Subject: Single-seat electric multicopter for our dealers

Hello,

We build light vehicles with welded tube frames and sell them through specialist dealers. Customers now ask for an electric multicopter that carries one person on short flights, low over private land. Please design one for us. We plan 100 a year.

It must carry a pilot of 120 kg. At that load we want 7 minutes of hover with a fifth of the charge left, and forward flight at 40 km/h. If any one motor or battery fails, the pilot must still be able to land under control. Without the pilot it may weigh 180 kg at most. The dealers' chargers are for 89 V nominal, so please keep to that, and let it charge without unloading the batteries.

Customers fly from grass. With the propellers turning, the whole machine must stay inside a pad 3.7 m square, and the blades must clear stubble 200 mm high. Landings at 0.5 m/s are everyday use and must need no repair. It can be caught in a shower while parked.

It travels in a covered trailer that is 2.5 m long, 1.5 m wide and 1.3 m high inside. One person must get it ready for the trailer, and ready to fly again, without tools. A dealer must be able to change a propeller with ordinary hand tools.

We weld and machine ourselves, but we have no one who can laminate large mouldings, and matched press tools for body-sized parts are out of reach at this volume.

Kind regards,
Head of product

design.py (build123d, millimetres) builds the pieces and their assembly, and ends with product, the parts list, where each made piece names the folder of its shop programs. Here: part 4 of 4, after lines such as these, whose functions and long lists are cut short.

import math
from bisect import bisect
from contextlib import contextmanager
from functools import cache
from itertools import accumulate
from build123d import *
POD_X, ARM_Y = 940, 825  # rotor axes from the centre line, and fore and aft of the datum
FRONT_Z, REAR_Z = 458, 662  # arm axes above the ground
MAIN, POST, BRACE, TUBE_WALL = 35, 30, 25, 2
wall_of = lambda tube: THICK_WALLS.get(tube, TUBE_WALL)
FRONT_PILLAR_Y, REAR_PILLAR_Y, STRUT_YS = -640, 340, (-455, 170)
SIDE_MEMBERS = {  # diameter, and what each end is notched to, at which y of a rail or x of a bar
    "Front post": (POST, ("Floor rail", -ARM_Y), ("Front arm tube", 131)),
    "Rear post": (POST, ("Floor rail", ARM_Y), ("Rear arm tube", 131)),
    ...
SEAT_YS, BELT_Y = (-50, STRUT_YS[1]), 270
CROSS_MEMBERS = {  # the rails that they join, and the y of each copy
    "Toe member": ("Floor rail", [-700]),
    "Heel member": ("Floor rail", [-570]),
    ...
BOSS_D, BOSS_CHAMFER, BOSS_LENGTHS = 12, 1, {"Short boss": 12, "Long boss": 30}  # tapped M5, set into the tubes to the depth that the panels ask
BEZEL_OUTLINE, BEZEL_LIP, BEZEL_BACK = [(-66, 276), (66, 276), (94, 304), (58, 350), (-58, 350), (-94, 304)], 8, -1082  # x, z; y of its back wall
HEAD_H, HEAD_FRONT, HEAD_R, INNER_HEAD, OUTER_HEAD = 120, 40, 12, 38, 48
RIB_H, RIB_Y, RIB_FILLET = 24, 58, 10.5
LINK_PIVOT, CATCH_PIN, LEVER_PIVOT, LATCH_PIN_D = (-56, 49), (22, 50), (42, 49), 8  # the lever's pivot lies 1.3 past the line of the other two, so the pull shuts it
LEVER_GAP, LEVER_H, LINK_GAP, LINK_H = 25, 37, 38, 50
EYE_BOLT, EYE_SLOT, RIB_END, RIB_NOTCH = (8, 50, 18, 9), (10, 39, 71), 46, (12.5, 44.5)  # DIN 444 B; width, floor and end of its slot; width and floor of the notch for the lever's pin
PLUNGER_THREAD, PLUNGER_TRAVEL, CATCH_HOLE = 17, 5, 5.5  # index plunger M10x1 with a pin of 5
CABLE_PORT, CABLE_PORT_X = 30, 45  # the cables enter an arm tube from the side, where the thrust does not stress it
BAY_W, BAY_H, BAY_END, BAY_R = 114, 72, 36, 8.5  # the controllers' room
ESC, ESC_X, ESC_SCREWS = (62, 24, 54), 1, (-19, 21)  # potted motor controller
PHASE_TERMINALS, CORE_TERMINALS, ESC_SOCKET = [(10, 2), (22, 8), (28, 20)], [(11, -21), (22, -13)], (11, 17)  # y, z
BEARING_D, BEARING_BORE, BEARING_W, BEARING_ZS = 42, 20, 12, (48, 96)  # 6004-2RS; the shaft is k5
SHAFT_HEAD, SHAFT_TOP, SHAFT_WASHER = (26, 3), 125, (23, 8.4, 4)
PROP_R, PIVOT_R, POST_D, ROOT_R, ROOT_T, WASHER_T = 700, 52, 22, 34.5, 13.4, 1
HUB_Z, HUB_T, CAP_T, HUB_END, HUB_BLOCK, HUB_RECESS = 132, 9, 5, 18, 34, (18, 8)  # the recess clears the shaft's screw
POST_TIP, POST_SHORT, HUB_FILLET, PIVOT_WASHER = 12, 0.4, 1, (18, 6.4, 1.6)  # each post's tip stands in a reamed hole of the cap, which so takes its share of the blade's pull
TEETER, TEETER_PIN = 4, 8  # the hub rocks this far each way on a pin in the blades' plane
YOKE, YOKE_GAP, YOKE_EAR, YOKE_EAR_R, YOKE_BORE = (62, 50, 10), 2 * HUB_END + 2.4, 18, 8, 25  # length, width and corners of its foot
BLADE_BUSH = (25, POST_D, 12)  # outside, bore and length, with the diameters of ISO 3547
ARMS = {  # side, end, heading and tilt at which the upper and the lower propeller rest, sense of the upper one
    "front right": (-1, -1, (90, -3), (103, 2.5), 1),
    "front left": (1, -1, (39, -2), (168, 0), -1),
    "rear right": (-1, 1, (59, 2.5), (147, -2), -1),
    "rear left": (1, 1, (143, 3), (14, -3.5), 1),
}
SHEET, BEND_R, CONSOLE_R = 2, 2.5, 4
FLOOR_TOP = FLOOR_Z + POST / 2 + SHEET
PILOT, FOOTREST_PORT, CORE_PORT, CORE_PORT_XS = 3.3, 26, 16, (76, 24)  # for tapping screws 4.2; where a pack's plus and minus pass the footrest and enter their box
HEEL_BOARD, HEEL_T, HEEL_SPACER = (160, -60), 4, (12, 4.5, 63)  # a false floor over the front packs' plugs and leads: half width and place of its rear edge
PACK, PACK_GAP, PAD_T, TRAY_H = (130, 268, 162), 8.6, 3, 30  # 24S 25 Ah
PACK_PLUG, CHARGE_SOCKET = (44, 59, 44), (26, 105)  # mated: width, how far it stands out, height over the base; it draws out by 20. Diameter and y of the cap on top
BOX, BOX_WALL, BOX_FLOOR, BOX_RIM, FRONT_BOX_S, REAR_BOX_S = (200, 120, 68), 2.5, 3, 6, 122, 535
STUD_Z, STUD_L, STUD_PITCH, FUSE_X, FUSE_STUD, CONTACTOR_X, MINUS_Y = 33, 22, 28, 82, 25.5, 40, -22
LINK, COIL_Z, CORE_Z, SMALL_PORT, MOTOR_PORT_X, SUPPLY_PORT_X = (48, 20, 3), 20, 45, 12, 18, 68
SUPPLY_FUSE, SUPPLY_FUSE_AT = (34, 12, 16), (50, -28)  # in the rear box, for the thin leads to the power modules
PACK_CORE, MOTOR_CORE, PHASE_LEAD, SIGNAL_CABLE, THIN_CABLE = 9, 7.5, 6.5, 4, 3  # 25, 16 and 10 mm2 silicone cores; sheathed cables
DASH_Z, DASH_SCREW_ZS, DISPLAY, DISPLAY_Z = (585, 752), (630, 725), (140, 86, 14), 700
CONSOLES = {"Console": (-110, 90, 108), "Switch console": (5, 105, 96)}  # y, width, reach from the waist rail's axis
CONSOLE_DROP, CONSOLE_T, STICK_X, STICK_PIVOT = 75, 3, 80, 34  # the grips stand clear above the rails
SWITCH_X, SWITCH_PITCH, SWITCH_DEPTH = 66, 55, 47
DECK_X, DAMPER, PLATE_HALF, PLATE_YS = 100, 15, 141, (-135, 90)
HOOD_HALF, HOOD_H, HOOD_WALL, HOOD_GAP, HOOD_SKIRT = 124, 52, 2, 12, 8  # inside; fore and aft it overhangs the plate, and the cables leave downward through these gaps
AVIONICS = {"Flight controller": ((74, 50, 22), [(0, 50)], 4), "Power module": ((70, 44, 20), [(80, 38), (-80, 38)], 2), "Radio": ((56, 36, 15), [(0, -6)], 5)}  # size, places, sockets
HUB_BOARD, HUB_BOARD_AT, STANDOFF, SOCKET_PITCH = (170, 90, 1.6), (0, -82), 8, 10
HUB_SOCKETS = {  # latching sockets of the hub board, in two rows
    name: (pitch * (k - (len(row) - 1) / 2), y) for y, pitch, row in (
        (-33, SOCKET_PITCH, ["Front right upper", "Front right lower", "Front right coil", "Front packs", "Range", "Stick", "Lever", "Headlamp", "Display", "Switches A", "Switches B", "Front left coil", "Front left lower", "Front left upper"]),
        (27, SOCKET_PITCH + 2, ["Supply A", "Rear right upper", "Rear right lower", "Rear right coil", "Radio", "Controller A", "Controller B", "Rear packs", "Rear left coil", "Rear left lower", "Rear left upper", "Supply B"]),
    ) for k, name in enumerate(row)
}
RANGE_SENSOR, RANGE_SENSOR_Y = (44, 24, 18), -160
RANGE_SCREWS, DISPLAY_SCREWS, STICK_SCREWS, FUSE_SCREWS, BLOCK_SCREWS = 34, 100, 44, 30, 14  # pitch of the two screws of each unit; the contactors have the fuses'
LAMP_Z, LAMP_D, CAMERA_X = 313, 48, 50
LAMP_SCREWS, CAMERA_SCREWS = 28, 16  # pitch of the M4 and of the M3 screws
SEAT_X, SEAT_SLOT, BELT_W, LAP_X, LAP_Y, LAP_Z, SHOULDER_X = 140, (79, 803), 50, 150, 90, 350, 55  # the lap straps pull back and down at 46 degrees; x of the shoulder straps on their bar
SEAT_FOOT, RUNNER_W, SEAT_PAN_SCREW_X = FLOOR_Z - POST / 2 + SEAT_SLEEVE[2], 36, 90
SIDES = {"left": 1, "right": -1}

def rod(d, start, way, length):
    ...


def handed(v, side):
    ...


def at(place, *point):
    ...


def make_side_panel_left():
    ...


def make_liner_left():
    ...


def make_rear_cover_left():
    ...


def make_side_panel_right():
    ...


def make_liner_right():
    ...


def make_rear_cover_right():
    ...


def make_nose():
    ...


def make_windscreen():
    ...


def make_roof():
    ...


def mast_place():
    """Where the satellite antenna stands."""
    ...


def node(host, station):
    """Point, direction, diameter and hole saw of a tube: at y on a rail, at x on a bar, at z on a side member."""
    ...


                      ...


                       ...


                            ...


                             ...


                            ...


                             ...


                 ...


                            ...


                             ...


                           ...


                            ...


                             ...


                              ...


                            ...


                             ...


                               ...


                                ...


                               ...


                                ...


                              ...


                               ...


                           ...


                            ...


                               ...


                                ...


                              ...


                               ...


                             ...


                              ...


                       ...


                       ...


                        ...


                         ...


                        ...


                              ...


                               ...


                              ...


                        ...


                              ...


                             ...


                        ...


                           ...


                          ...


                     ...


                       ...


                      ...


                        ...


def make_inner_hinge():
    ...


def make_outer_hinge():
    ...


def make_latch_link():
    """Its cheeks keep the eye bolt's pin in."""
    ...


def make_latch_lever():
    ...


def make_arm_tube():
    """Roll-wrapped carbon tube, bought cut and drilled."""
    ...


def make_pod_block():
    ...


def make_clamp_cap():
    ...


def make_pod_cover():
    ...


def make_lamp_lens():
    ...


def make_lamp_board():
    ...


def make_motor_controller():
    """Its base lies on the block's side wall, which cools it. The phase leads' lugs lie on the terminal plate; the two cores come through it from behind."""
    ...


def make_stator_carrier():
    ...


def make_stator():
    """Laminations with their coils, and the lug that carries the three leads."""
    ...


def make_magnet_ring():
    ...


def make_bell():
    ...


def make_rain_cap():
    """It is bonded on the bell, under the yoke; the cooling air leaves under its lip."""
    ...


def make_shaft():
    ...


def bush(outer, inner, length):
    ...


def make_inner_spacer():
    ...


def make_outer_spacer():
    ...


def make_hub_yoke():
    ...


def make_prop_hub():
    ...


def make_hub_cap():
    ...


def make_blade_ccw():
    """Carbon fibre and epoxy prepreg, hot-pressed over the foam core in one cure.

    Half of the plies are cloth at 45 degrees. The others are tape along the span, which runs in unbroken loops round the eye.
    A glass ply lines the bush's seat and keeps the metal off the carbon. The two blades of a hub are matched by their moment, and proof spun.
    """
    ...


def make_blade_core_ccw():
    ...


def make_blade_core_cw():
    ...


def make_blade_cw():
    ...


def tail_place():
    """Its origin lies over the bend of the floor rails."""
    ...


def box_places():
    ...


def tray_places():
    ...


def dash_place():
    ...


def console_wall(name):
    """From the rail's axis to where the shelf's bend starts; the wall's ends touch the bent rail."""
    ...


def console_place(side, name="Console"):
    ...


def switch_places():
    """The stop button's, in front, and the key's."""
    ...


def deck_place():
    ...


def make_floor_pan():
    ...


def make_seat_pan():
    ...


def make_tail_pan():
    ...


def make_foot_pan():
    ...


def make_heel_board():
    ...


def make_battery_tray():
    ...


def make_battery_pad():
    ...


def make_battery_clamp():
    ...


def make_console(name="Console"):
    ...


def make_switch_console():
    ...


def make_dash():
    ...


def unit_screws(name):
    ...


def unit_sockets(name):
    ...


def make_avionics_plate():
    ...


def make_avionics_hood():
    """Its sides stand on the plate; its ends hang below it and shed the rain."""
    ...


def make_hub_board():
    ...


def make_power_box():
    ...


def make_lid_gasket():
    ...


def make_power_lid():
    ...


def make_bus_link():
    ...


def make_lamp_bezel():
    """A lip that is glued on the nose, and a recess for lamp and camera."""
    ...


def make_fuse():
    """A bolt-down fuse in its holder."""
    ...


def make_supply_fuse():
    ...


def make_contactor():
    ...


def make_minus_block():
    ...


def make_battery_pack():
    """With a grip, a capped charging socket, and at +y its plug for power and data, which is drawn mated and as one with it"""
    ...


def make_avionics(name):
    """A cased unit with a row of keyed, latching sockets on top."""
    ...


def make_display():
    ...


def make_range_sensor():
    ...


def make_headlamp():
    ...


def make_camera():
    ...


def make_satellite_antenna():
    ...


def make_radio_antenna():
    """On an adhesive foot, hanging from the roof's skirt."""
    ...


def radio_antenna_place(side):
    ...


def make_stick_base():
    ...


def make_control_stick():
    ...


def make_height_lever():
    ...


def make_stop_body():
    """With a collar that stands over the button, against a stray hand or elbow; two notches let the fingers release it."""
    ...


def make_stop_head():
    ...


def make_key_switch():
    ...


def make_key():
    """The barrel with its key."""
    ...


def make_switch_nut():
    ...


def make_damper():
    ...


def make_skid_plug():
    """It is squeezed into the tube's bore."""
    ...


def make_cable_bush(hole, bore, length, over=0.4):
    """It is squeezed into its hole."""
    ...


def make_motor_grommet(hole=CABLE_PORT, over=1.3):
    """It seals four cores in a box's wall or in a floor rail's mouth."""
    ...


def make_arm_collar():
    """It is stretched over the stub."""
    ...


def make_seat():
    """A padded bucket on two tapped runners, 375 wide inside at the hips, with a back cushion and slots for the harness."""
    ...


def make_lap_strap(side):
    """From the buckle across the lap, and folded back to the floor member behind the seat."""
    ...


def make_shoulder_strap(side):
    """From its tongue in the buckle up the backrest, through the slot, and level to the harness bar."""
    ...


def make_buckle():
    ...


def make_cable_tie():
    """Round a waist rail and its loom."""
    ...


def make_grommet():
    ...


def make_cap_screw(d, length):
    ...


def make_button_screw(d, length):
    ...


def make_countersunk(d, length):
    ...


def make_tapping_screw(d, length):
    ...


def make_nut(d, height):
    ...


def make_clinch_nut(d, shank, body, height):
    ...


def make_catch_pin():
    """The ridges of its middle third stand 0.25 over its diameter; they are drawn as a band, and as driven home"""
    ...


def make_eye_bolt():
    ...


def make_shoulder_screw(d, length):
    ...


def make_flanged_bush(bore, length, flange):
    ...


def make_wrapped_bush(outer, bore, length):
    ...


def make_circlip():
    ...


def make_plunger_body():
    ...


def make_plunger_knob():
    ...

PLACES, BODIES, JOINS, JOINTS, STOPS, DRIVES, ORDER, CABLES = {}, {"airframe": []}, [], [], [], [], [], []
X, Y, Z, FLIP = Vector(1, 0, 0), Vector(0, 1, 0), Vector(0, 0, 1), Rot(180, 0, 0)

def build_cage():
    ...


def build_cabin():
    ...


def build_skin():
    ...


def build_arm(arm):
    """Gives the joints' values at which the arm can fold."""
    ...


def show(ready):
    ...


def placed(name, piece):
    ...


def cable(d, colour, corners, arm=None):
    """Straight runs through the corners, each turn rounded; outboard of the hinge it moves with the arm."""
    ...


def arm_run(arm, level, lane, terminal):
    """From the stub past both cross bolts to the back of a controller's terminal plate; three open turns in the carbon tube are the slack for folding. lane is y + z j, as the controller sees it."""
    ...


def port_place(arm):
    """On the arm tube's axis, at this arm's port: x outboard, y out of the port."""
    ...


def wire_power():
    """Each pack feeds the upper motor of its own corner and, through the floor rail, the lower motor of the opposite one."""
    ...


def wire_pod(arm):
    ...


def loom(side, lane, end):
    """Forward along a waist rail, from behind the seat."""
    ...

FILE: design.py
def wire_signals():
    deck, boxes, (stop, key) = deck_place() * Pos(0, 0, DAMPER), box_places(), switch_places()
    low, high = HOOD_H - 13, HOOD_H - 5  # the two layers of cables under the hood
    riser = lambda x, y, foot, top: [at(deck, x, y, foot), at(deck, x, y, top)]
    socket = lambda name, top=low: riser(HUB_BOARD_AT[0] + HUB_SOCKETS[name][0], HUB_BOARD_AT[1] + HUB_SOCKETS[name][1], STANDOFF + HUB_BOARD[2] + 5, top)
    drop = lambda x, end, top: riser(x, PLATE_YS[end > 0] + end * HOOD_GAP / 2, -30, top)[::-1]
    leave = lambda name, end, top=low: [*socket(name, top), *drop(HUB_BOARD_AT[0] + HUB_SOCKETS[name][0], end, top)]
    forward = lambda name, side, lane, end: [*leave(name, -1), *loom(side, lane, end)]
    run = lambda corners, arm=None: cable(SIGNAL_CABLE, "black", corners, arm)

    def plug(unit, k, top=low, copy=0):
        size, places, _ = AVIONICS[unit]
        return riser(places[copy][0] + unit_sockets(unit)[k][0], places[copy][1], SHEET + size[2] - 4, top)

    for arm, (side, end, *_) in ARMS.items():
        port, box = port_place(arm), boxes[end > 0]
        for lane, level in enumerate(("upper", "lower")):
            name, inner, x = f"{arm.capitalize()} {level}", arm_run(arm, level, 8 + 17j, ESC_SOCKET), 4.4 * lane - 2.2
            y = abs(inner[0].Y) - ARM_Y
            lead = [*forward(name, side, lane, -720), port(x + 30, -50, 42)] if end < 0 else [*leave(name, 1, high), port(x, -40, 38)]
            round_cores = [port(60, y, 17), port(150, math.copysign(19.5, y), 0)] if level == "lower" else [port(60, y, 17)]
            run([*lead, port(x, 56, 38), port(x, 56, 10.3), port(x, y, 10.3), *round_cores, *inner], arm)
        coil, name = [at(box, side * CONTACTOR_X, y, COIL_Z) for y in (BOX[1] / 2 + 16, FUSE_STUD + 22)], f"{arm.capitalize()} coil"
        run([*forward(name, side, 2, -700), port(45, -40, 40), port(45, 40, 40), port(45, 40, -44), *coil] if end < 0 else [*leave(name, 1, high), port(0, -48, -40), *coil])
    for k, side in enumerate((-1, 1)):
        channel, inside = "AB"[k], lambda x, y, z=CORE_Z: at(boxes[1], side * x, y, z)
        holder = lambda dx: [inside(SUPPLY_FUSE_AT[0] + dx, SUPPLY_FUSE_AT[1], z) for z in (BOX_FLOOR + SUPPLY_FUSE[2], CORE_Z + 5)]
        cable(THIN_CABLE, "red", [*holder(12), inside(FUSE_X - 7, FUSE_STUD - 7, CORE_Z + 2)])
        cable(THIN_CABLE, "black", [*holder(0), inside(STUD_PITCH / 2 + 8, MINUS_Y)])
        run([*holder(-12), inside(SUPPLY_PORT_X, 8), inside(SUPPLY_PORT_X, BOX[1] / 2 + 18), *drop(side * 85, 1, low)[::-1], *plug("Power module", k, copy=1 - k)[::-1]])
        run([*plug("Power module", 1 - k, copy=1 - k), *socket(f"Supply {channel}")[::-1]])
        run([*plug("Flight controller", 1 + k, high), *socket(f"Controller {channel}", high)[::-1]])
        behind = lambda place, out, dx=0: at(place, dx, 4 - 8 * k, -SWITCH_DEPTH - out)
        run([*forward(f"Switches {channel}", 1, 7 + k, 110), behind(key, 26, -45), behind(stop, 26, 3), behind(stop, 0, 3)])
        run([behind(stop, 0, -3), behind(stop, 14, -3), behind(key, 14), behind(key, 0)])
        under = lambda x, z: at(console_place(side), -side * x, console_wall("Console") - STICK_X, z)
        run([*forward(("Stick", "Lever")[k], side, 6, 0 if side < 0 else 110), *[at(key, x, -42, -20) for x in (-45, 80) * k], under(CONSOLES["Console"][1] / 2 + 12, -22), under(0, -22), under(0, CONSOLE_T + 8)])
        pillar, aerial = [handed(node("Rear pillar", z)[0], side) + Y * 19 for z in (1110, 740)], radio_antenna_place(side)
        start = at(aerial, 0, -side * 8, 2)
        cable(THIN_CABLE, "black", [start, at(aerial, 0, -side * 22, 6), at(aerial, 0, 0, 2) + Y * 66 - X * side * 14, *pillar, (side * 165, 420, 680), *drop(side * 96, -1, high)[::-1], *plug("Radio", 4 * k, high)[::-1]])
    run([*forward("Display", 1, 3, -610), *[at(dash_place(), 0, z, out) for z, out in ((DASH_Z[0] - 30, -20), (DISPLAY_Z, -20), (DISPLAY_Z, SHEET))]])
    for start, side, x in ((leave("Headlamp", -1), 1, 0), ([*plug("Radio", 1, high), *drop(-86, -1, high)], -1, CAMERA_X)):
        run([*start, *loom(side, 4, -700), (side * 98, -ARM_Y + 45, FRONT_Z + 44), (side * 98, -ARM_Y - 70, FRONT_Z + 40), (x, BEZEL_BACK + 60, LAMP_Z), (x, BEZEL_BACK, LAMP_Z)])
    run([*plug("Radio", 2, low - 5), *socket("Radio", low - 5)[::-1]])
    cable(THIN_CABLE, "black", [*plug("Radio", 3), *plug("Flight controller", 3)[::-1]])
    pillar = [handed(node("Rear pillar", z)[0], -1) + Y * 23 for z in (1130, 750)]
    mast = [at(mast_place(), 0, 0, -14), at(mast_place(), 0, 0, -26), (-70, REAR_PILLAR_Y + 23, 1182)]
    cable(THIN_CABLE, "black", [*mast, *pillar, (-165, 430, 685), *drop(-106, -1, high)[::-1], *plug("Flight controller", 0, high)[::-1]])
    diagonal = [handed(node("Tail diagonal", z)[0], -1) + X * 17 for z in (330, 560)]
    floor = [(0, RANGE_SENSOR_Y, FLOOR_TOP - SHEET), (0, RANGE_SENSOR_Y, FLOOR_TOP + 13), (-170, RANGE_SENSOR_Y + 40, FLOOR_TOP + 4), (-181, 230, FLOOR_TOP + 6), (-181, 335, FLOOR_TOP + 10), at(tail_place(), -150, 175, 12)]
    run([*floor, *diagonal, *leave("Range", -1)[::-1]])
    for end, tray in zip((-1, 1), tray_places()):  # the packs' data leads: from plug to plug, and on to the hub board
        data = lambda x, out=0, up=0: at(tray, end * x, PACK[1] / 2 + PACK_PLUG[1] - 12 + out, SHEET + PAD_T + PACK_PLUG[2] + up)
        near, far = ((PACK[0] + PACK_GAP) / 2 + s * PACK_PLUG[0] / 2 for s in (-1, 1))
        run([data(near), data(-near)])
        if end < 0:
            knee = [handed(node("Knee diagonal", z)[0], -1) + X * 16 for z in (300, 480)]
            run([data(-far), data(-far - 80), (-178, -400, 225), *knee, *forward("Front packs", -1, 5, -420)[::-1]])
        else:
            run([data(far), data(far + 28), data(far + 28, 60, 60), (115, 725, 660), *leave("Rear packs", 1, high)[::-1]])


def wire_up():
    wire_power()
    wire_signals()
    for arm in ARMS:
        wire_pod(arm)


# ======== Pieces
PLUNGER = "index plunger M10x1, pin 5, travel 5, no rest position"
STICK, THROTTLE = "Hall joystick 3.3 V, three axes, spring centred", "Hall throttle lever 3.3 V with friction brake"
STOP = "guarded latching mushroom stop switch for a 22 mm hole, 2 NC, 10 A, with plug-in contacts"
KEY = "master key switch for a 22 mm hole, off, on and armed 45 degrees apart, 4 NO, 10 A, with plug-in contacts"
MOTOR = "frameless outrunner motor 12340, 45 KV, 89 V, 33 N m: wound stator and magnet ring"
HARNESS = "four-point harness, 50 mm webbing, wrap-round ends, rotary buckle"
PITCHES = {3: 0.5, 4: 0.7, 5: 0.8, 6: 1, 8: 1.25, 10: 1.5, 22: 1.5}


def made(material, finish, *names):
    return {name: {"folder": name.lower().replace(" ", "_"), "material": material, "finish": finish} for name in names}


def unit(name, material, finish, grams, *threads):
    return {"bought": name, "material": material, "finish": finish, "grams": grams} | ({"threads": list(threads)} if threads else {})


def hole(d, start, end):
    return {"male": False, "d": d, "pitch": PITCHES[d], "from": list(start), "to": list(end)}


def stud(d, start, end, x=0):
    return hole(d, (x, 0, start), (x, 0, end)) | {"male": True}


def feet(d, pitch, depth=7):
    return [hole(d, (x, 0, 0), (x, 0, depth)) for x in (-pitch / 2, pitch / 2)]


def terminals(pitch, studs):
    return feet(4, pitch, 9) + [stud(8, STUD_Z, STUD_Z + STUD_L, x) for x in (-studs / 2, studs / 2)]


def case_holes(name):
    return feet(3, math.dist(*unit_screws(name)[:2]))


def pieces():
    handed_tubes = [f"{name} {hand}" for name in ("Hoop", "Waist rail", "Floor rail", *SIDE_MEMBERS) for hand in SIDES]
    return {
        **made("aluminium 6061-T6", "black paint", *handed_tubes, *CROSS_MEMBERS, *BOSS_LENGTHS, "Skid", "Skid strut", "Seat sleeve", "Front arm tube", "Rear arm tube", "End tube"),
        **made("ABS", "#d0142c paint", "Nose", "Roof", "Side panel left", "Side panel right", "Rear cover left", "Rear cover right"),
        **made("ASA", "black plastic", "Liner left", "Liner right"),
        **made("PC", "#3a4048 plastic", "Windscreen"),
        **made("aluminium 5052-H32", "black paint", *CONSOLES, "Floor pan", "Seat pan", "Tail pan", "Foot pan", "Heel board", "Battery tray", "Dash", "Avionics plate"),
        **made("aluminium 6061-T6", "#1b1b1e anodised", "Battery clamp", "Pod block", "Clamp cap", "Stator carrier", "Bell", "Rain cap"),
        **made("aluminium 6061-T6", "aluminium", "Inner spacer", "Outer spacer"),
        **made("aluminium 6061-T6", "#8b8e92 anodised", "Inner hinge", "Outer hinge", "Latch link", "Latch lever"),
        **made("aluminium 7075-T6", "#1b1b1e anodised", "Hub yoke", "Prop hub", "Hub cap"),
        **made("alloy steel 42CrMo4", "blackened steel", "Shaft"),
        **made("SMC", "#2e3136 plastic", "Blade CCW", "Blade CW"),
        **made("foam", "white foam", "Blade core CCW", "Blade core CW"),
        **made("PA12", "black plastic", "Pod cover", "Lamp bezel", "Power box", "Avionics hood"),
        **made("ABS V0", "black plastic", "Power lid"),
        **made("PC", "#2ee88a plastic", "Lamp lens"),
        **made("copper", "copper", "Bus link"),
        **made("rubber EPDM", "black rubber", "Battery pad", "Lid gasket"),
        **made("FR4", "green plastic", "Lamp board", "Hub board"),
        "Arm tube": unit("roll-wrapped carbon fibre tube 60 x 55, cut and drilled", "carbon fibre", "#1c1e22 plastic", 300),
        "Stator": unit(MOTOR, "electrical steel", "copper", 1500),
        "Magnet ring": unit(MOTOR, "steel", "nickel", 640),
        "Motor controller": unit("potted sensorless motor controller 24S, 160 A, 260 A peak, screw terminals, isolated pulse and CAN inputs, with lamp output", "aluminium", "dark grey paint", 240, *[hole(4, (x, BAY_W / 2, 0), (x, BAY_W / 2 - 8, 0)) for x in ESC_SCREWS]),
        "Bearing inner ring": {"bought": "BEARING 6004"},
        "Bearing outer ring": {"bought": "BEARING 6004"},
        "Circlip": unit("bore circlip DIN 472 42 x 1.75, groove 44.5 x 1.85", "spring steel", "blackened spring steel", 5.4) | {"flexible": True},
        "Shaft washer": unit("hardened washer DIN 6340 M8, 8.4 x 23 x 4", "steel", "zinc steel", 11),
        "Blade bush": unit("wrapped composite bush 22 x 25 x 12, stainless back", "stainless steel strip with sintered bronze and PTFE lining", "stainless steel", 10),
        "Blade washer": unit("acetal friction washer 24 x 36 x 1", "acetal (POM)", "black plastic", 0.8),
        "Pivot washer": unit("large washer ISO 7093 M6, 6.4 x 18 x 1.6", "stainless steel", "stainless steel", 2.8),
        "Hinge pin": unit("shoulder screw 10 x 120, M8, ISO 7379, 12.9", "steel", "blackened steel", 88, stud(8, -HEAD_H, -HEAD_H - 13)),
        "Hinge bush": unit("flanged composite bush 10 x 12 x 12, flange 18", "mild steel strip with sintered bronze and PTFE lining", "tin-plated steel", 4.2),
        "Catch pin": unit("grooved pin 8 x 35, centre grooves, ISO 8742", "stainless steel", "stainless steel", 13.7),
        "Lever pin": unit("shoulder screw 8 x 50, M6, ISO 7379, 12.9", "steel", "blackened steel", 27, stud(6, -LINK_H, -LINK_H - 11)),
        "Eye bolt": unit("eye bolt DIN 444 LB M8 x 50, 8.8", "steel", "zinc steel", 31, hole(8, (16, 0, 0), (EYE_BOLT[1], 0, 0)) | {"male": True}),
        "Link pin": {"bought": "ISO2338 8x24"},
        "Thin nut": {"bought": "ISO4035 M8"},
        "Teeter pin": unit("shoulder screw 8 x 50, M6, ISO 7379, 12.9", "steel", "blackened steel", 27, stud(6, -YOKE[1], -YOKE[1] - 11)),
        "Teeter bush": unit("flanged composite bush 8 x 10 x 9.5, flange 15", "mild steel strip with sintered bronze and PTFE lining", "tin-plated steel", 2.75),
        "Catch body": unit(PLUNGER, "zinc steel", "zinc steel", 10, stud(10, -1, -PLUNGER_THREAD) | {"pitch": 1}),
        "Catch knob": unit(PLUNGER, "steel pin, blackened, with a pa6 knob", "grey plastic", 10),
        "Seat": unit("padded composite bucket seat, bottom mount M8", "glass fibre and foam", "#17181c fabric", 6200, *[hole(8, (s * SEAT_X, y, SEAT_FOOT), (s * SEAT_X, y, SEAT_FOOT + 22)) for s in (1, -1) for y in SEAT_YS]),
        **{name: unit(HARNESS, "fabric", "#34363c fabric", 110) for name in ("Lap strap", "Lap strap right")},
        **{name: unit(HARNESS, "fabric", "#34363c fabric", 170) for name in ("Shoulder strap", "Shoulder strap right")},
        "Buckle": unit(HARNESS, "steel", "black paint", 320),
        "Cable tie": unit("nylon cable tie band 4.8 x 250", "PA6", "black plastic", 2) | {"flexible": True},
        "Grommet": unit("open grommet 16 x 10 for 2 mm sheet", "rubber", "black rubber", 1.6),
        "Battery pack": unit("lithium-ion battery pack 24S 89 V 25 Ah, 400 A peak, with protection, thermistor, CAN monitor, charging socket and latching anti-spark plug", "ABS", "dark grey plastic", 12500),
        "Fuse": unit("bolt-down fuse 125 V 300 A in holder, M8 studs", "PA6", "black plastic", 110, *terminals(FUSE_SCREWS, 2 * FUSE_STUD)),
        "Contactor": unit("sealed contactor 120 V 300 A with precharge, coil 12 V 6 W, M8 studs", "PA6", "grey plastic", 240, *terminals(FUSE_SCREWS, STUD_PITCH)),
        "Minus block": unit("insulated terminal block 400 A, two separate M8 studs", "PA6", "black plastic", 70, *terminals(BLOCK_SCREWS, STUD_PITCH)),
        "Flight controller": unit("flight controller 12 V 4 W, two supply inputs, three inertial sensors, barometer, eight pulse outputs, four analogue inputs, three CAN ports", "aluminium", "dark grey paint", 120, *case_holes("Flight controller")),
        "Power module": unit("isolated DC-DC converter power supply, 89 V in, 12 V 8 A out, with enable input", "aluminium", "black paint", 130, *case_holes("Power module")),
        "Radio": unit("control and video radio 12 V 5 W", "aluminium", "light grey paint", 60, *case_holes("Radio")),
        "Display": unit("flight display 5.5 inch 12 V 4 W", "ABS", "black plastic", 240, *feet(4, DISPLAY_SCREWS)),
        "Range sensor": unit("lidar range sensor 12 V 1 W", "ABS", "black plastic", 25, *feet(3, RANGE_SCREWS)),
        "Headlamp": unit("LED spot lamp 12 V 10 W, 48 mm", "aluminium", "chrome", 110, *feet(4, LAMP_SCREWS)),
        "Camera": unit("camera 1080p 12 V 1 W", "ABS", "black plastic", 15, *feet(3, CAMERA_SCREWS)),
        "Satellite antenna": unit("satellite receiver with compass 12 V 1 W, on a stalk with M6 stud", "ABS", "dark grey plastic", 45, stud(6, 0, -14)),
        "Radio antenna": unit("stub antenna 2.4 GHz, adhesive foot", "ABS", "black plastic", 14),
        "Control stick base": unit(STICK, "PA6", "black plastic", 160, *feet(4, STICK_SCREWS)),
        "Control stick": unit(STICK, "PA6", "black plastic", 90),
        "Height lever base": unit(THROTTLE, "PA6", "black plastic", 160, *feet(4, STICK_SCREWS)),
        "Height lever": unit(THROTTLE, "PA6", "black plastic", 90),
        "Stop switch": unit(STOP, "PA6", "yellow plastic", 42, stud(22, -0.5, -13)),
        "Stop button": unit(STOP, "PA6", "red plastic", 14),
        "Key switch": unit(KEY, "zinc alloy", "chrome", 44, stud(22, -0.5, -13)),
        "Key": unit(KEY, "zinc alloy", "chrome", 12),
        "Supply fuse": unit("fuse 125 V DC 5 A in a holder with minus terminal and adhesive foot", "PA6", "black plastic", 8),
        "Switch nut": unit("fixing ring M22x1.5", "PA6", "grey plastic", 4, hole(22, (0, 0, 0), (0, 0, 6))),
        "Damper": unit("rubber buffer mount 15 x 15 M5, stud 10 mm and tapped hole", "rubber", "black rubber", 8, stud(5, 0, -10), hole(5, (0, 0, DAMPER), (0, 0, DAMPER - 7))),
        "Skid plug": unit("domed push-in plug for tube 30 x 5", "rubber", "black rubber", 5.6),
        "Core bush": unit("push-in cable grommet 16 x 9", "rubber", "black rubber", 1.2),
        "Motor grommet": unit("push-in sealing grommet 30, four holes of 7.5", "rubber", "black rubber", 4.5),
        "Rail grommet": unit("push-in sealing grommet 25, four holes of 7.5", "rubber", "black rubber", 4.2),
        "Box plug": unit("push-in blanking plug 12", "rubber", "black rubber", 1),
        "Arm collar": unit("rubber collar for tube 60, 72 x 34", "rubber EPDM", "black rubber", 44),
        "Heel spacer": unit("aluminium spacer 12 x 4.5, cut to length", "aluminium", "aluminium", 16.5),
        "Cable bush": unit("push-in cable grommet 12 x 4", "rubber", "black rubber", 0.7),
        "Power bush": unit("push-in cable grommet 30 x 26", "rubber", "black rubber", 2.2),
        "Rod sleeve": unit("nylon tube 8 x 6, cut to length", "PA6", "white plastic", 3.7),
        "Battery rod": {"bought": "ROD M6x190"},
        "Standoff": {"bought": "STANDOFF M3x8"},
        "Clinch nut": {"bought": "CLINCH M6"},
        "Hood nut": {"bought": "CLINCH M4"},
        "Hem nut": {"bought": "ISO7040 M5"},
        "Lock nut": {"bought": "ISO7040 M6"},
        "Hinge nut": {"bought": "ISO7040 M8"},
        "Terminal nut": {"bought": "ISO7040 M8"},
        "Carrier screw": {"bought": "ISO4762 M6x30"},
        "Shaft screw": {"bought": "ISO4762 M8x20"},
        "Cross bolt": {"bought": "ISO4762 M6x80"},
        "Clamp screw": {"bought": "ISO4762 M5x16"},
        "Cap screw": {"bought": "ISO4762 M5x30"},
        "Cover screw": {"bought": "ISO4762 M4x30"},
        "Seat screw": {"bought": "ISO4762 M8x50"},
        "Panel screw": {"bought": "ISO7380 M5x12", "finish": "stainless steel"},  # its tip stays inside its boss, clear of the cores in the floor rails
        "Hem screw": {"bought": "ISO7380 M5x16", "finish": "stainless steel"},
        "Hub screw": {"bought": "ISO7380 M5x12", "finish": "stainless steel"},
        "Pivot screw": {"bought": "ISO7380 M6x20", "finish": "stainless steel"},
        "Lock screw": {"bought": "ISO7380 M6x12", "finish": "stainless steel"},
        "Controller screw": {"bought": "ISO7380 M4x12", "finish": "stainless steel"},
        "Case screw": {"bought": "ISO7380 M4x8", "finish": "stainless steel"},
        "Damper screw": {"bought": "ISO7380 M5x8", "finish": "stainless steel"},
        "Small screw": {"bought": "ISO7380 M3x8", "finish": "stainless steel"},
        "Yoke screw": {"bought": "ISO10642 M5x16"},
        "Unit screw": {"bought": "ISO10642 M4x10"},
        "Sheet screw": {"bought": "TAPPING 4.2x13"},
        "Lid screw": {"bought": "TAPPING 4.2x16"},
        "Heel screw": {"bought": "TAPPING 4.2x80"},
        "Lamp screw": {"bought": "TAPPING 2.9x13"},
    }


if __name__ == "__main__":
    build_cage()
    build_cabin()
    build_skin()
    ready_to_fold = {name: value for arm in ARMS for name, value in build_arm(arm).items()}
    wire_up()
    assembly = Compound(children=[
        *placed("Hoop left", make_hoop_left()),  # Hoop left
        *placed("Hoop right", make_hoop_right()),  # Hoop right
        *placed("Waist rail left", make_waist_rail_left()),  # Waist rail left
        *placed("Waist rail right", make_waist_rail_right()),  # Waist rail right
        *placed("Floor rail left", make_floor_rail_left()),  # Floor rail left
        *placed("Floor rail right", make_floor_rail_right()),  # Floor rail right
        *placed("Front post left", make_front_post_left()),  # Front post left
        *placed("Front post right", make_front_post_right()),  # Front post right
        *placed("Rear post left", make_rear_post_left()),  # Rear post left
        *placed("Rear post right", make_rear_post_right()),  # Rear post right
        *placed("Front riser left", make_front_riser_left()),  # Front riser left
        *placed("Front riser right", make_front_riser_right()),  # Front riser right
        *placed("Rear riser left", make_rear_riser_left()),  # Rear riser left
        *placed("Rear riser right", make_rear_riser_right()),  # Rear riser right
        *placed("Nose diagonal left", make_nose_diagonal_left()),  # Nose diagonal left
        *placed("Nose diagonal right", make_nose_diagonal_right()),  # Nose diagonal right
        *placed("Knee diagonal left", make_knee_diagonal_left()),  # Knee diagonal left
        *placed("Knee diagonal right", make_knee_diagonal_right()),  # Knee diagonal right
        *placed("Hip diagonal left", make_hip_diagonal_left()),  # Hip diagonal left
        *placed("Hip diagonal right", make_hip_diagonal_right()),  # Hip diagonal right
        *placed("Back post left", make_back_post_left()),  # Back post left
        *placed("Back post right", make_back_post_right()),  # Back post right
        *placed("Tail diagonal left", make_tail_diagonal_left()),  # Tail diagonal left
        *placed("Tail diagonal right", make_tail_diagonal_right()),  # Tail diagonal right
        *placed("Front pillar left", make_front_pillar_left()),  # Front pillar left
        *placed("Front pillar right", make_front_pillar_right()),  # Front pillar right
        *placed("Rear pillar left", make_rear_pillar_left()),  # Rear pillar left
        *placed("Rear pillar right", make_rear_pillar_right()),  # Rear pillar right
        *placed("Skid", make_skid()),  # Skid
        *placed("Skid strut", make_skid_strut()),  # Skid strut
        *placed("Toe member", make_toe_member()),  # Toe member
        *placed("Heel member", make_heel_member()),  # Heel member
        *placed("Floor member", make_floor_member()),  # Floor member
        *placed("Seat member", make_seat_member()),  # Seat member
        *placed("Lower tail member", make_lower_tail_member()),  # Lower tail member
        *placed("Middle tail member", make_middle_tail_member()),  # Middle tail member
        *placed("Upper tail member", make_upper_tail_member()),  # Upper tail member
        *placed("Harness bar", make_harness_bar()),  # Harness bar
        *placed("Front deck member", make_front_deck_member()),  # Front deck member
        *placed("Rear deck member", make_rear_deck_member()),  # Rear deck member
        *placed("Hoop member", make_hoop_member()),  # Hoop member
        *placed("Front arm tube", make_front_arm_tube()),  # Front arm tube
        *placed("Rear arm tube", make_rear_arm_tube()),  # Rear arm tube
        *placed("End tube", make_end_tube()),  # End tube
        *placed("Short boss", make_short_boss()),  # Short boss
        *placed("Long boss", make_long_boss()),  # Long boss
        *placed("Seat sleeve", make_seat_sleeve()),  # Seat sleeve
        *placed("Nose", make_nose()),  # Nose
        *placed("Roof", make_roof()),  # Roof
        *placed("Side panel left", make_side_panel_left()),  # Side panel left
        *placed("Side panel right", make_side_panel_right()),  # Side panel right
        *placed("Rear cover left", make_rear_cover_left()),  # Rear cover left
        *placed("Rear cover right", make_rear_cover_right()),  # Rear cover right
        *placed("Liner left", make_liner_left()),  # Liner left
        *placed("Liner right", make_liner_right()),  # Liner right
        *placed("Windscreen", make_windscreen()),  # Windscreen
        *placed("Console", make_console()),  # Console
        *placed("Switch console", make_switch_console()),  # Switch console
        *placed("Floor pan", make_floor_pan()),  # Floor pan
        *placed("Seat pan", make_seat_pan()),  # Seat pan
        *placed("Tail pan", make_tail_pan()),  # Tail pan
        *placed("Foot pan", make_foot_pan()),  # Foot pan
        *placed("Heel board", make_heel_board()),  # Heel board
        *placed("Battery tray", make_battery_tray()),  # Battery tray
        *placed("Dash", make_dash()),  # Dash
        *placed("Avionics plate", make_avionics_plate()),  # Avionics plate
        *placed("Battery clamp", make_battery_clamp()),  # Battery clamp
        *placed("Pod block", make_pod_block()),  # Pod block
        *placed("Clamp cap", make_clamp_cap()),  # Clamp cap
        *placed("Stator carrier", make_stator_carrier()),  # Stator carrier
        *placed("Bell", make_bell()),  # Bell
        *placed("Rain cap", make_rain_cap()),  # Rain cap
        *placed("Inner spacer", make_inner_spacer()),  # Inner spacer
        *placed("Outer spacer", make_outer_spacer()),  # Outer spacer
        *placed("Inner hinge", make_inner_hinge()),  # Inner hinge
        *placed("Outer hinge", make_outer_hinge()),  # Outer hinge
        *placed("Latch link", make_latch_link()),  # Latch link
        *placed("Latch lever", make_latch_lever()),  # Latch lever
        *placed("Hub yoke", make_hub_yoke()),  # Hub yoke
        *placed("Prop hub", make_prop_hub()),  # Prop hub
        *placed("Hub cap", make_hub_cap()),  # Hub cap
        *placed("Shaft", make_shaft()),  # Shaft
        *placed("Blade CCW", make_blade_ccw()),  # Blade CCW
        *placed("Blade CW", make_blade_cw()),  # Blade CW
        *placed("Blade core CCW", make_blade_core_ccw()),  # Blade core CCW
        *placed("Blade core CW", make_blade_core_cw()),  # Blade core CW
        *placed("Pod cover", make_pod_cover()),  # Pod cover
        *placed("Lamp bezel", make_lamp_bezel()),  # Lamp bezel
        *placed("Power box", make_power_box()),  # Power box
        *placed("Power lid", make_power_lid()),  # Power lid
        *placed("Lid gasket", make_lid_gasket()),  # Lid gasket
        *placed("Avionics hood", make_avionics_hood()),  # Avionics hood
        *placed("Lamp lens", make_lamp_lens()),  # Lamp lens
        *placed("Bus link", make_bus_link()),  # Bus link
        *placed("Battery pad", make_battery_pad()),  # Battery pad
        *placed("Lamp board", make_lamp_board()),  # Lamp board
        *placed("Hub board", make_hub_board()),  # Hub board
        *placed("Arm tube", make_arm_tube()),  # Arm tube
        *placed("Stator", make_stator()),  # Stator
        *placed("Magnet ring", make_magnet_ring()),  # Magnet ring
        *placed("Motor controller", make_motor_controller()),  # Motor controller
        *placed("Bearing inner ring", bush(27, BEARING_BORE, BEARING_W)),  # Bearing inner ring
        *placed("Bearing outer ring", bush(BEARING_D, 27.2, BEARING_W)),  # Bearing outer ring
        *placed("Circlip", make_circlip()),  # Circlip
        *placed("Shaft washer", bush(*SHAFT_WASHER)),  # Shaft washer
        *placed("Blade bush", make_wrapped_bush(*BLADE_BUSH)),  # Blade bush
        *placed("Blade washer", bush(2 * HUB_END, POST_D + 2 * HUB_FILLET, WASHER_T)),  # Blade washer
        *placed("Pivot washer", bush(*PIVOT_WASHER)),  # Pivot washer
        *placed("Hinge pin", make_shoulder_screw(10, HEAD_H)),  # Hinge pin
        *placed("Hinge bush", make_flanged_bush(10, 12, 18)),  # Hinge bush
        *placed("Catch pin", make_catch_pin()),  # Catch pin
        *placed("Lever pin", make_shoulder_screw(LATCH_PIN_D, LINK_H)),  # Lever pin
        *placed("Eye bolt", make_eye_bolt()),  # Eye bolt
        *placed("Link pin", rod(LATCH_PIN_D, (0, 0, 0), (0, 0, 1), RIB_H)),  # Link pin
        *placed("Thin nut", make_nut(8, 4)),  # Thin nut
        *placed("Teeter pin", make_shoulder_screw(TEETER_PIN, YOKE[1])),  # Teeter pin
        *placed("Teeter bush", make_flanged_bush(TEETER_PIN, 9.5, 15)),  # Teeter bush
        *placed("Catch body", make_plunger_body()),  # Catch body
        *placed("Catch knob", make_plunger_knob()),  # Catch knob
        *placed("Seat", make_seat()),  # Seat
        *placed("Lap strap", make_lap_strap(1)),  # Lap strap
        *placed("Lap strap right", make_lap_strap(-1)),  # Lap strap right
        *placed("Shoulder strap", make_shoulder_strap(1)),  # Shoulder strap
        *placed("Shoulder strap right", make_shoulder_strap(-1)),  # Shoulder strap right
        *placed("Buckle", make_buckle()),  # Buckle
        *placed("Cable tie", make_cable_tie()),  # Cable tie
        *placed("Grommet", make_grommet()),  # Grommet
        *placed("Battery pack", make_battery_pack()),  # Battery pack

        *placed("Fuse", make_fuse()),  # Fuse
        *placed("Contactor", make_contactor()),  # Contactor
        *placed("Minus block", make_minus_block()),  # Minus block
        *placed("Flight controller", make_avionics("Flight controller")),  # Flight controller
        *placed("Power module", make_avionics("Power module")),  # Power module
        *placed("Radio", make_avionics("Radio")),  # Radio
        *placed("Display", make_display()),  # Display
        *placed("Range sensor", make_range_sensor()),  # Range sensor
        *placed("Headlamp", make_headlamp()),  # Headlamp
        *placed("Camera", make_camera()),  # Camera
        *placed("Satellite antenna", make_satellite_antenna()),  # Satellite antenna
        *placed("Radio antenna", make_radio_antenna()),  # Radio antenna
        *placed("Control stick base", make_stick_base()),  # Control stick base
        *placed("Control stick", make_control_stick()),  # Control stick
        *placed("Height lever base", make_stick_base()),  # Height lever base
        *placed("Height lever", make_height_lever()),  # Height lever
        *placed("Stop switch", make_stop_body()),  # Stop switch
        *placed("Stop button", make_stop_head()),  # Stop button
        *placed("Key switch", make_key_switch()),  # Key switch
        *placed("Key", make_key()),  # Key
        *placed("Supply fuse", make_supply_fuse()),  # Supply fuse
        *placed("Switch nut", make_switch_nut()),  # Switch nut
        *placed("Damper", make_damper()),  # Damper
        *placed("Skid plug", make_skid_plug()),  # Skid plug
        *placed("Core bush", make_cable_bush(CORE_PORT, PACK_CORE, 5)),  # Core bush
        *placed("Motor grommet", make_motor_grommet()),  # Motor grommet
        *placed("Rail grommet", make_motor_grommet(MAIN - 2 * wall_of("Floor rail"), over=1.1)),  # Rail grommet
        *placed("Box plug", make_cable_bush(SMALL_PORT, 0, 5)),  # Box plug
        *placed("Arm collar", make_arm_collar()),  # Arm collar
        *placed("Heel spacer", bush(*HEEL_SPACER)),  # Heel spacer
        *placed("Cable bush", make_cable_bush(SMALL_PORT, SIGNAL_CABLE, 5)),  # Cable bush
        *placed("Power bush", make_cable_bush(CABLE_PORT, CABLE_PORT - 4, 7)),  # Power bush
        *placed("Rod sleeve", bush(8, 6.2, PAD_T + PACK[2] - 0.5)),  # Rod sleeve
        *placed("Battery rod", rod(6, (0, 0, 0), (0, 0, -1), 190)),  # Battery rod
        *placed("Standoff", bush(4.2, 3, STANDOFF)),  # Standoff
        *placed("Clinch nut", make_clinch_nut(6, 8.7, 11, 4)),  # Clinch nut
        *placed("Hood nut", make_clinch_nut(4, 5.4, 7.9, 2)),  # Hood nut
        *placed("Hem nut", make_nut(5, 6.2)),  # Hem nut
        *placed("Lock nut", make_nut(6, 7)),  # Lock nut
        *placed("Hinge nut", make_nut(8, 9.2)),  # Hinge nut
        *placed("Terminal nut", make_nut(8, 9.2)),  # Terminal nut
        *placed("Carrier screw", make_cap_screw(6, 30)),  # Carrier screw
        *placed("Shaft screw", make_cap_screw(8, 20)),  # Shaft screw
        *placed("Cross bolt", make_cap_screw(6, 80)),  # Cross bolt
        *placed("Clamp screw", make_cap_screw(5, 16)),  # Clamp screw
        *placed("Cap screw", make_cap_screw(5, 30)),  # Cap screw
        *placed("Cover screw", make_cap_screw(4, 30)),  # Cover screw
        *placed("Seat screw", make_cap_screw(8, 50)),  # Seat screw
        *placed("Panel screw", make_button_screw(5, 12)),  # Panel screw
        *placed("Hem screw", make_button_screw(5, 16)),  # Hem screw
        *placed("Hub screw", make_button_screw(5, 12)),  # Hub screw
        *placed("Pivot screw", make_button_screw(6, 20)),  # Pivot screw
        *placed("Lock screw", make_button_screw(6, 12)),  # Lock screw
        *placed("Controller screw", make_button_screw(4, 12)),  # Controller screw
        *placed("Case screw", make_button_screw(4, 8)),  # Case screw
        *placed("Damper screw", make_button_screw(5, 8)),  # Damper screw
        *placed("Small screw", make_button_screw(3, 8)),  # Small screw
        *placed("Yoke screw", make_countersunk(5, 16)),  # Yoke screw
        *placed("Unit screw", make_countersunk(4, 10)),  # Unit screw
        *placed("Sheet screw", make_tapping_screw(4.2, 13)),  # Sheet screw
        *placed("Lid screw", make_tapping_screw(4.2, 16)),  # Lid screw
        *placed("Heel screw", make_tapping_screw(4.2, 80)),  # Heel screw
        *placed("Lamp screw", make_tapping_screw(2.9, 13)),  # Lamp screw
    ])
    product = {
        "name": "Single-seat electric passenger multicopter",
        "yearly": 100,
        "pieces": pieces(),
        "bodies": BODIES,
        "joins": JOINS,  # glue on a screw is threadlocker; every machine screw and battery rod without a lock nut gets it, but only the rotors' are listed
        "joints": JOINTS,
        "stops": STOPS,
        "drives": DRIVES,
        "tools": [{"on": "Seat-1", "at": [0, 60, 400], "payload_kg": 120}],
        "balances": True,  # it flies
        "carries": [{"on": ["Seat-1"], "newtons": 1200}],
        # Rails: 89 V from each of four packs, 146 A in hover and 380 A for seconds, through its own 300 A fuse, contactor and minus stud to two motor controllers:
        #   the upper one of its corner and the lower one of the opposite corner. With one pack lost, the other three give 201 A each and six motors land it with 32 N m each.
        #   12 V 8 A from each of two power modules, A and B, each fed by one rear pack ahead of its contactor through a 5 A fuse. Of the whole 4.3 A, only headlamp and radio hang on A alone.
        #   On the hub board each load has its own fuse; 5 V and 3.3 V, 0.1 A, come from its regulators, for its own chips, stick and lever.
        # Each of the eight motors: its own 160 A controller in the pod, three 10 mm2 phase leads (117 A in hover, 235 A peak), two 16 mm2 cores, and its own signal cable.
        #   That carries its pulse line from the flight controller and, as a second way, the upper or the lower motors' CAN bus at 125 kbit/s. The motors are sensorless and have no brake.
        # Each controller lights the lamp board beside it with 12 V. The packs are charged in place, at their own sockets.
        # The leads end in crimped lugs or keyed, latching plugs and wear braided sleeve in hinges, carriers and rails and at the avionics plate's edge; the boards are varnished; none of this is drawn
        # The key is the master switch: off, it disables both power modules; on, it wakes the avionics; armed, it also feeds the contactor coils.
        #   A and B each reach the four coils through their own cable and their own poles of key and stop button: one broken lead stops nothing, but the button or the key cuts all drives.
        # Stick and height lever reach the flight controller twice: as voltages, and through the hub board's chip on the cabin's CAN bus, with the display, the range sensor and the packs' monitors.
        #   The flight controller has one plug on A and one on B. The satellite receiver and the radio's data plug into it; the camera and the two antennas into the radio.
        "cables": CABLES,
        "order": ORDER,
        "show": show(ready_to_fold),
        "spec": {"grams": 140000, "volts": 89},
    }
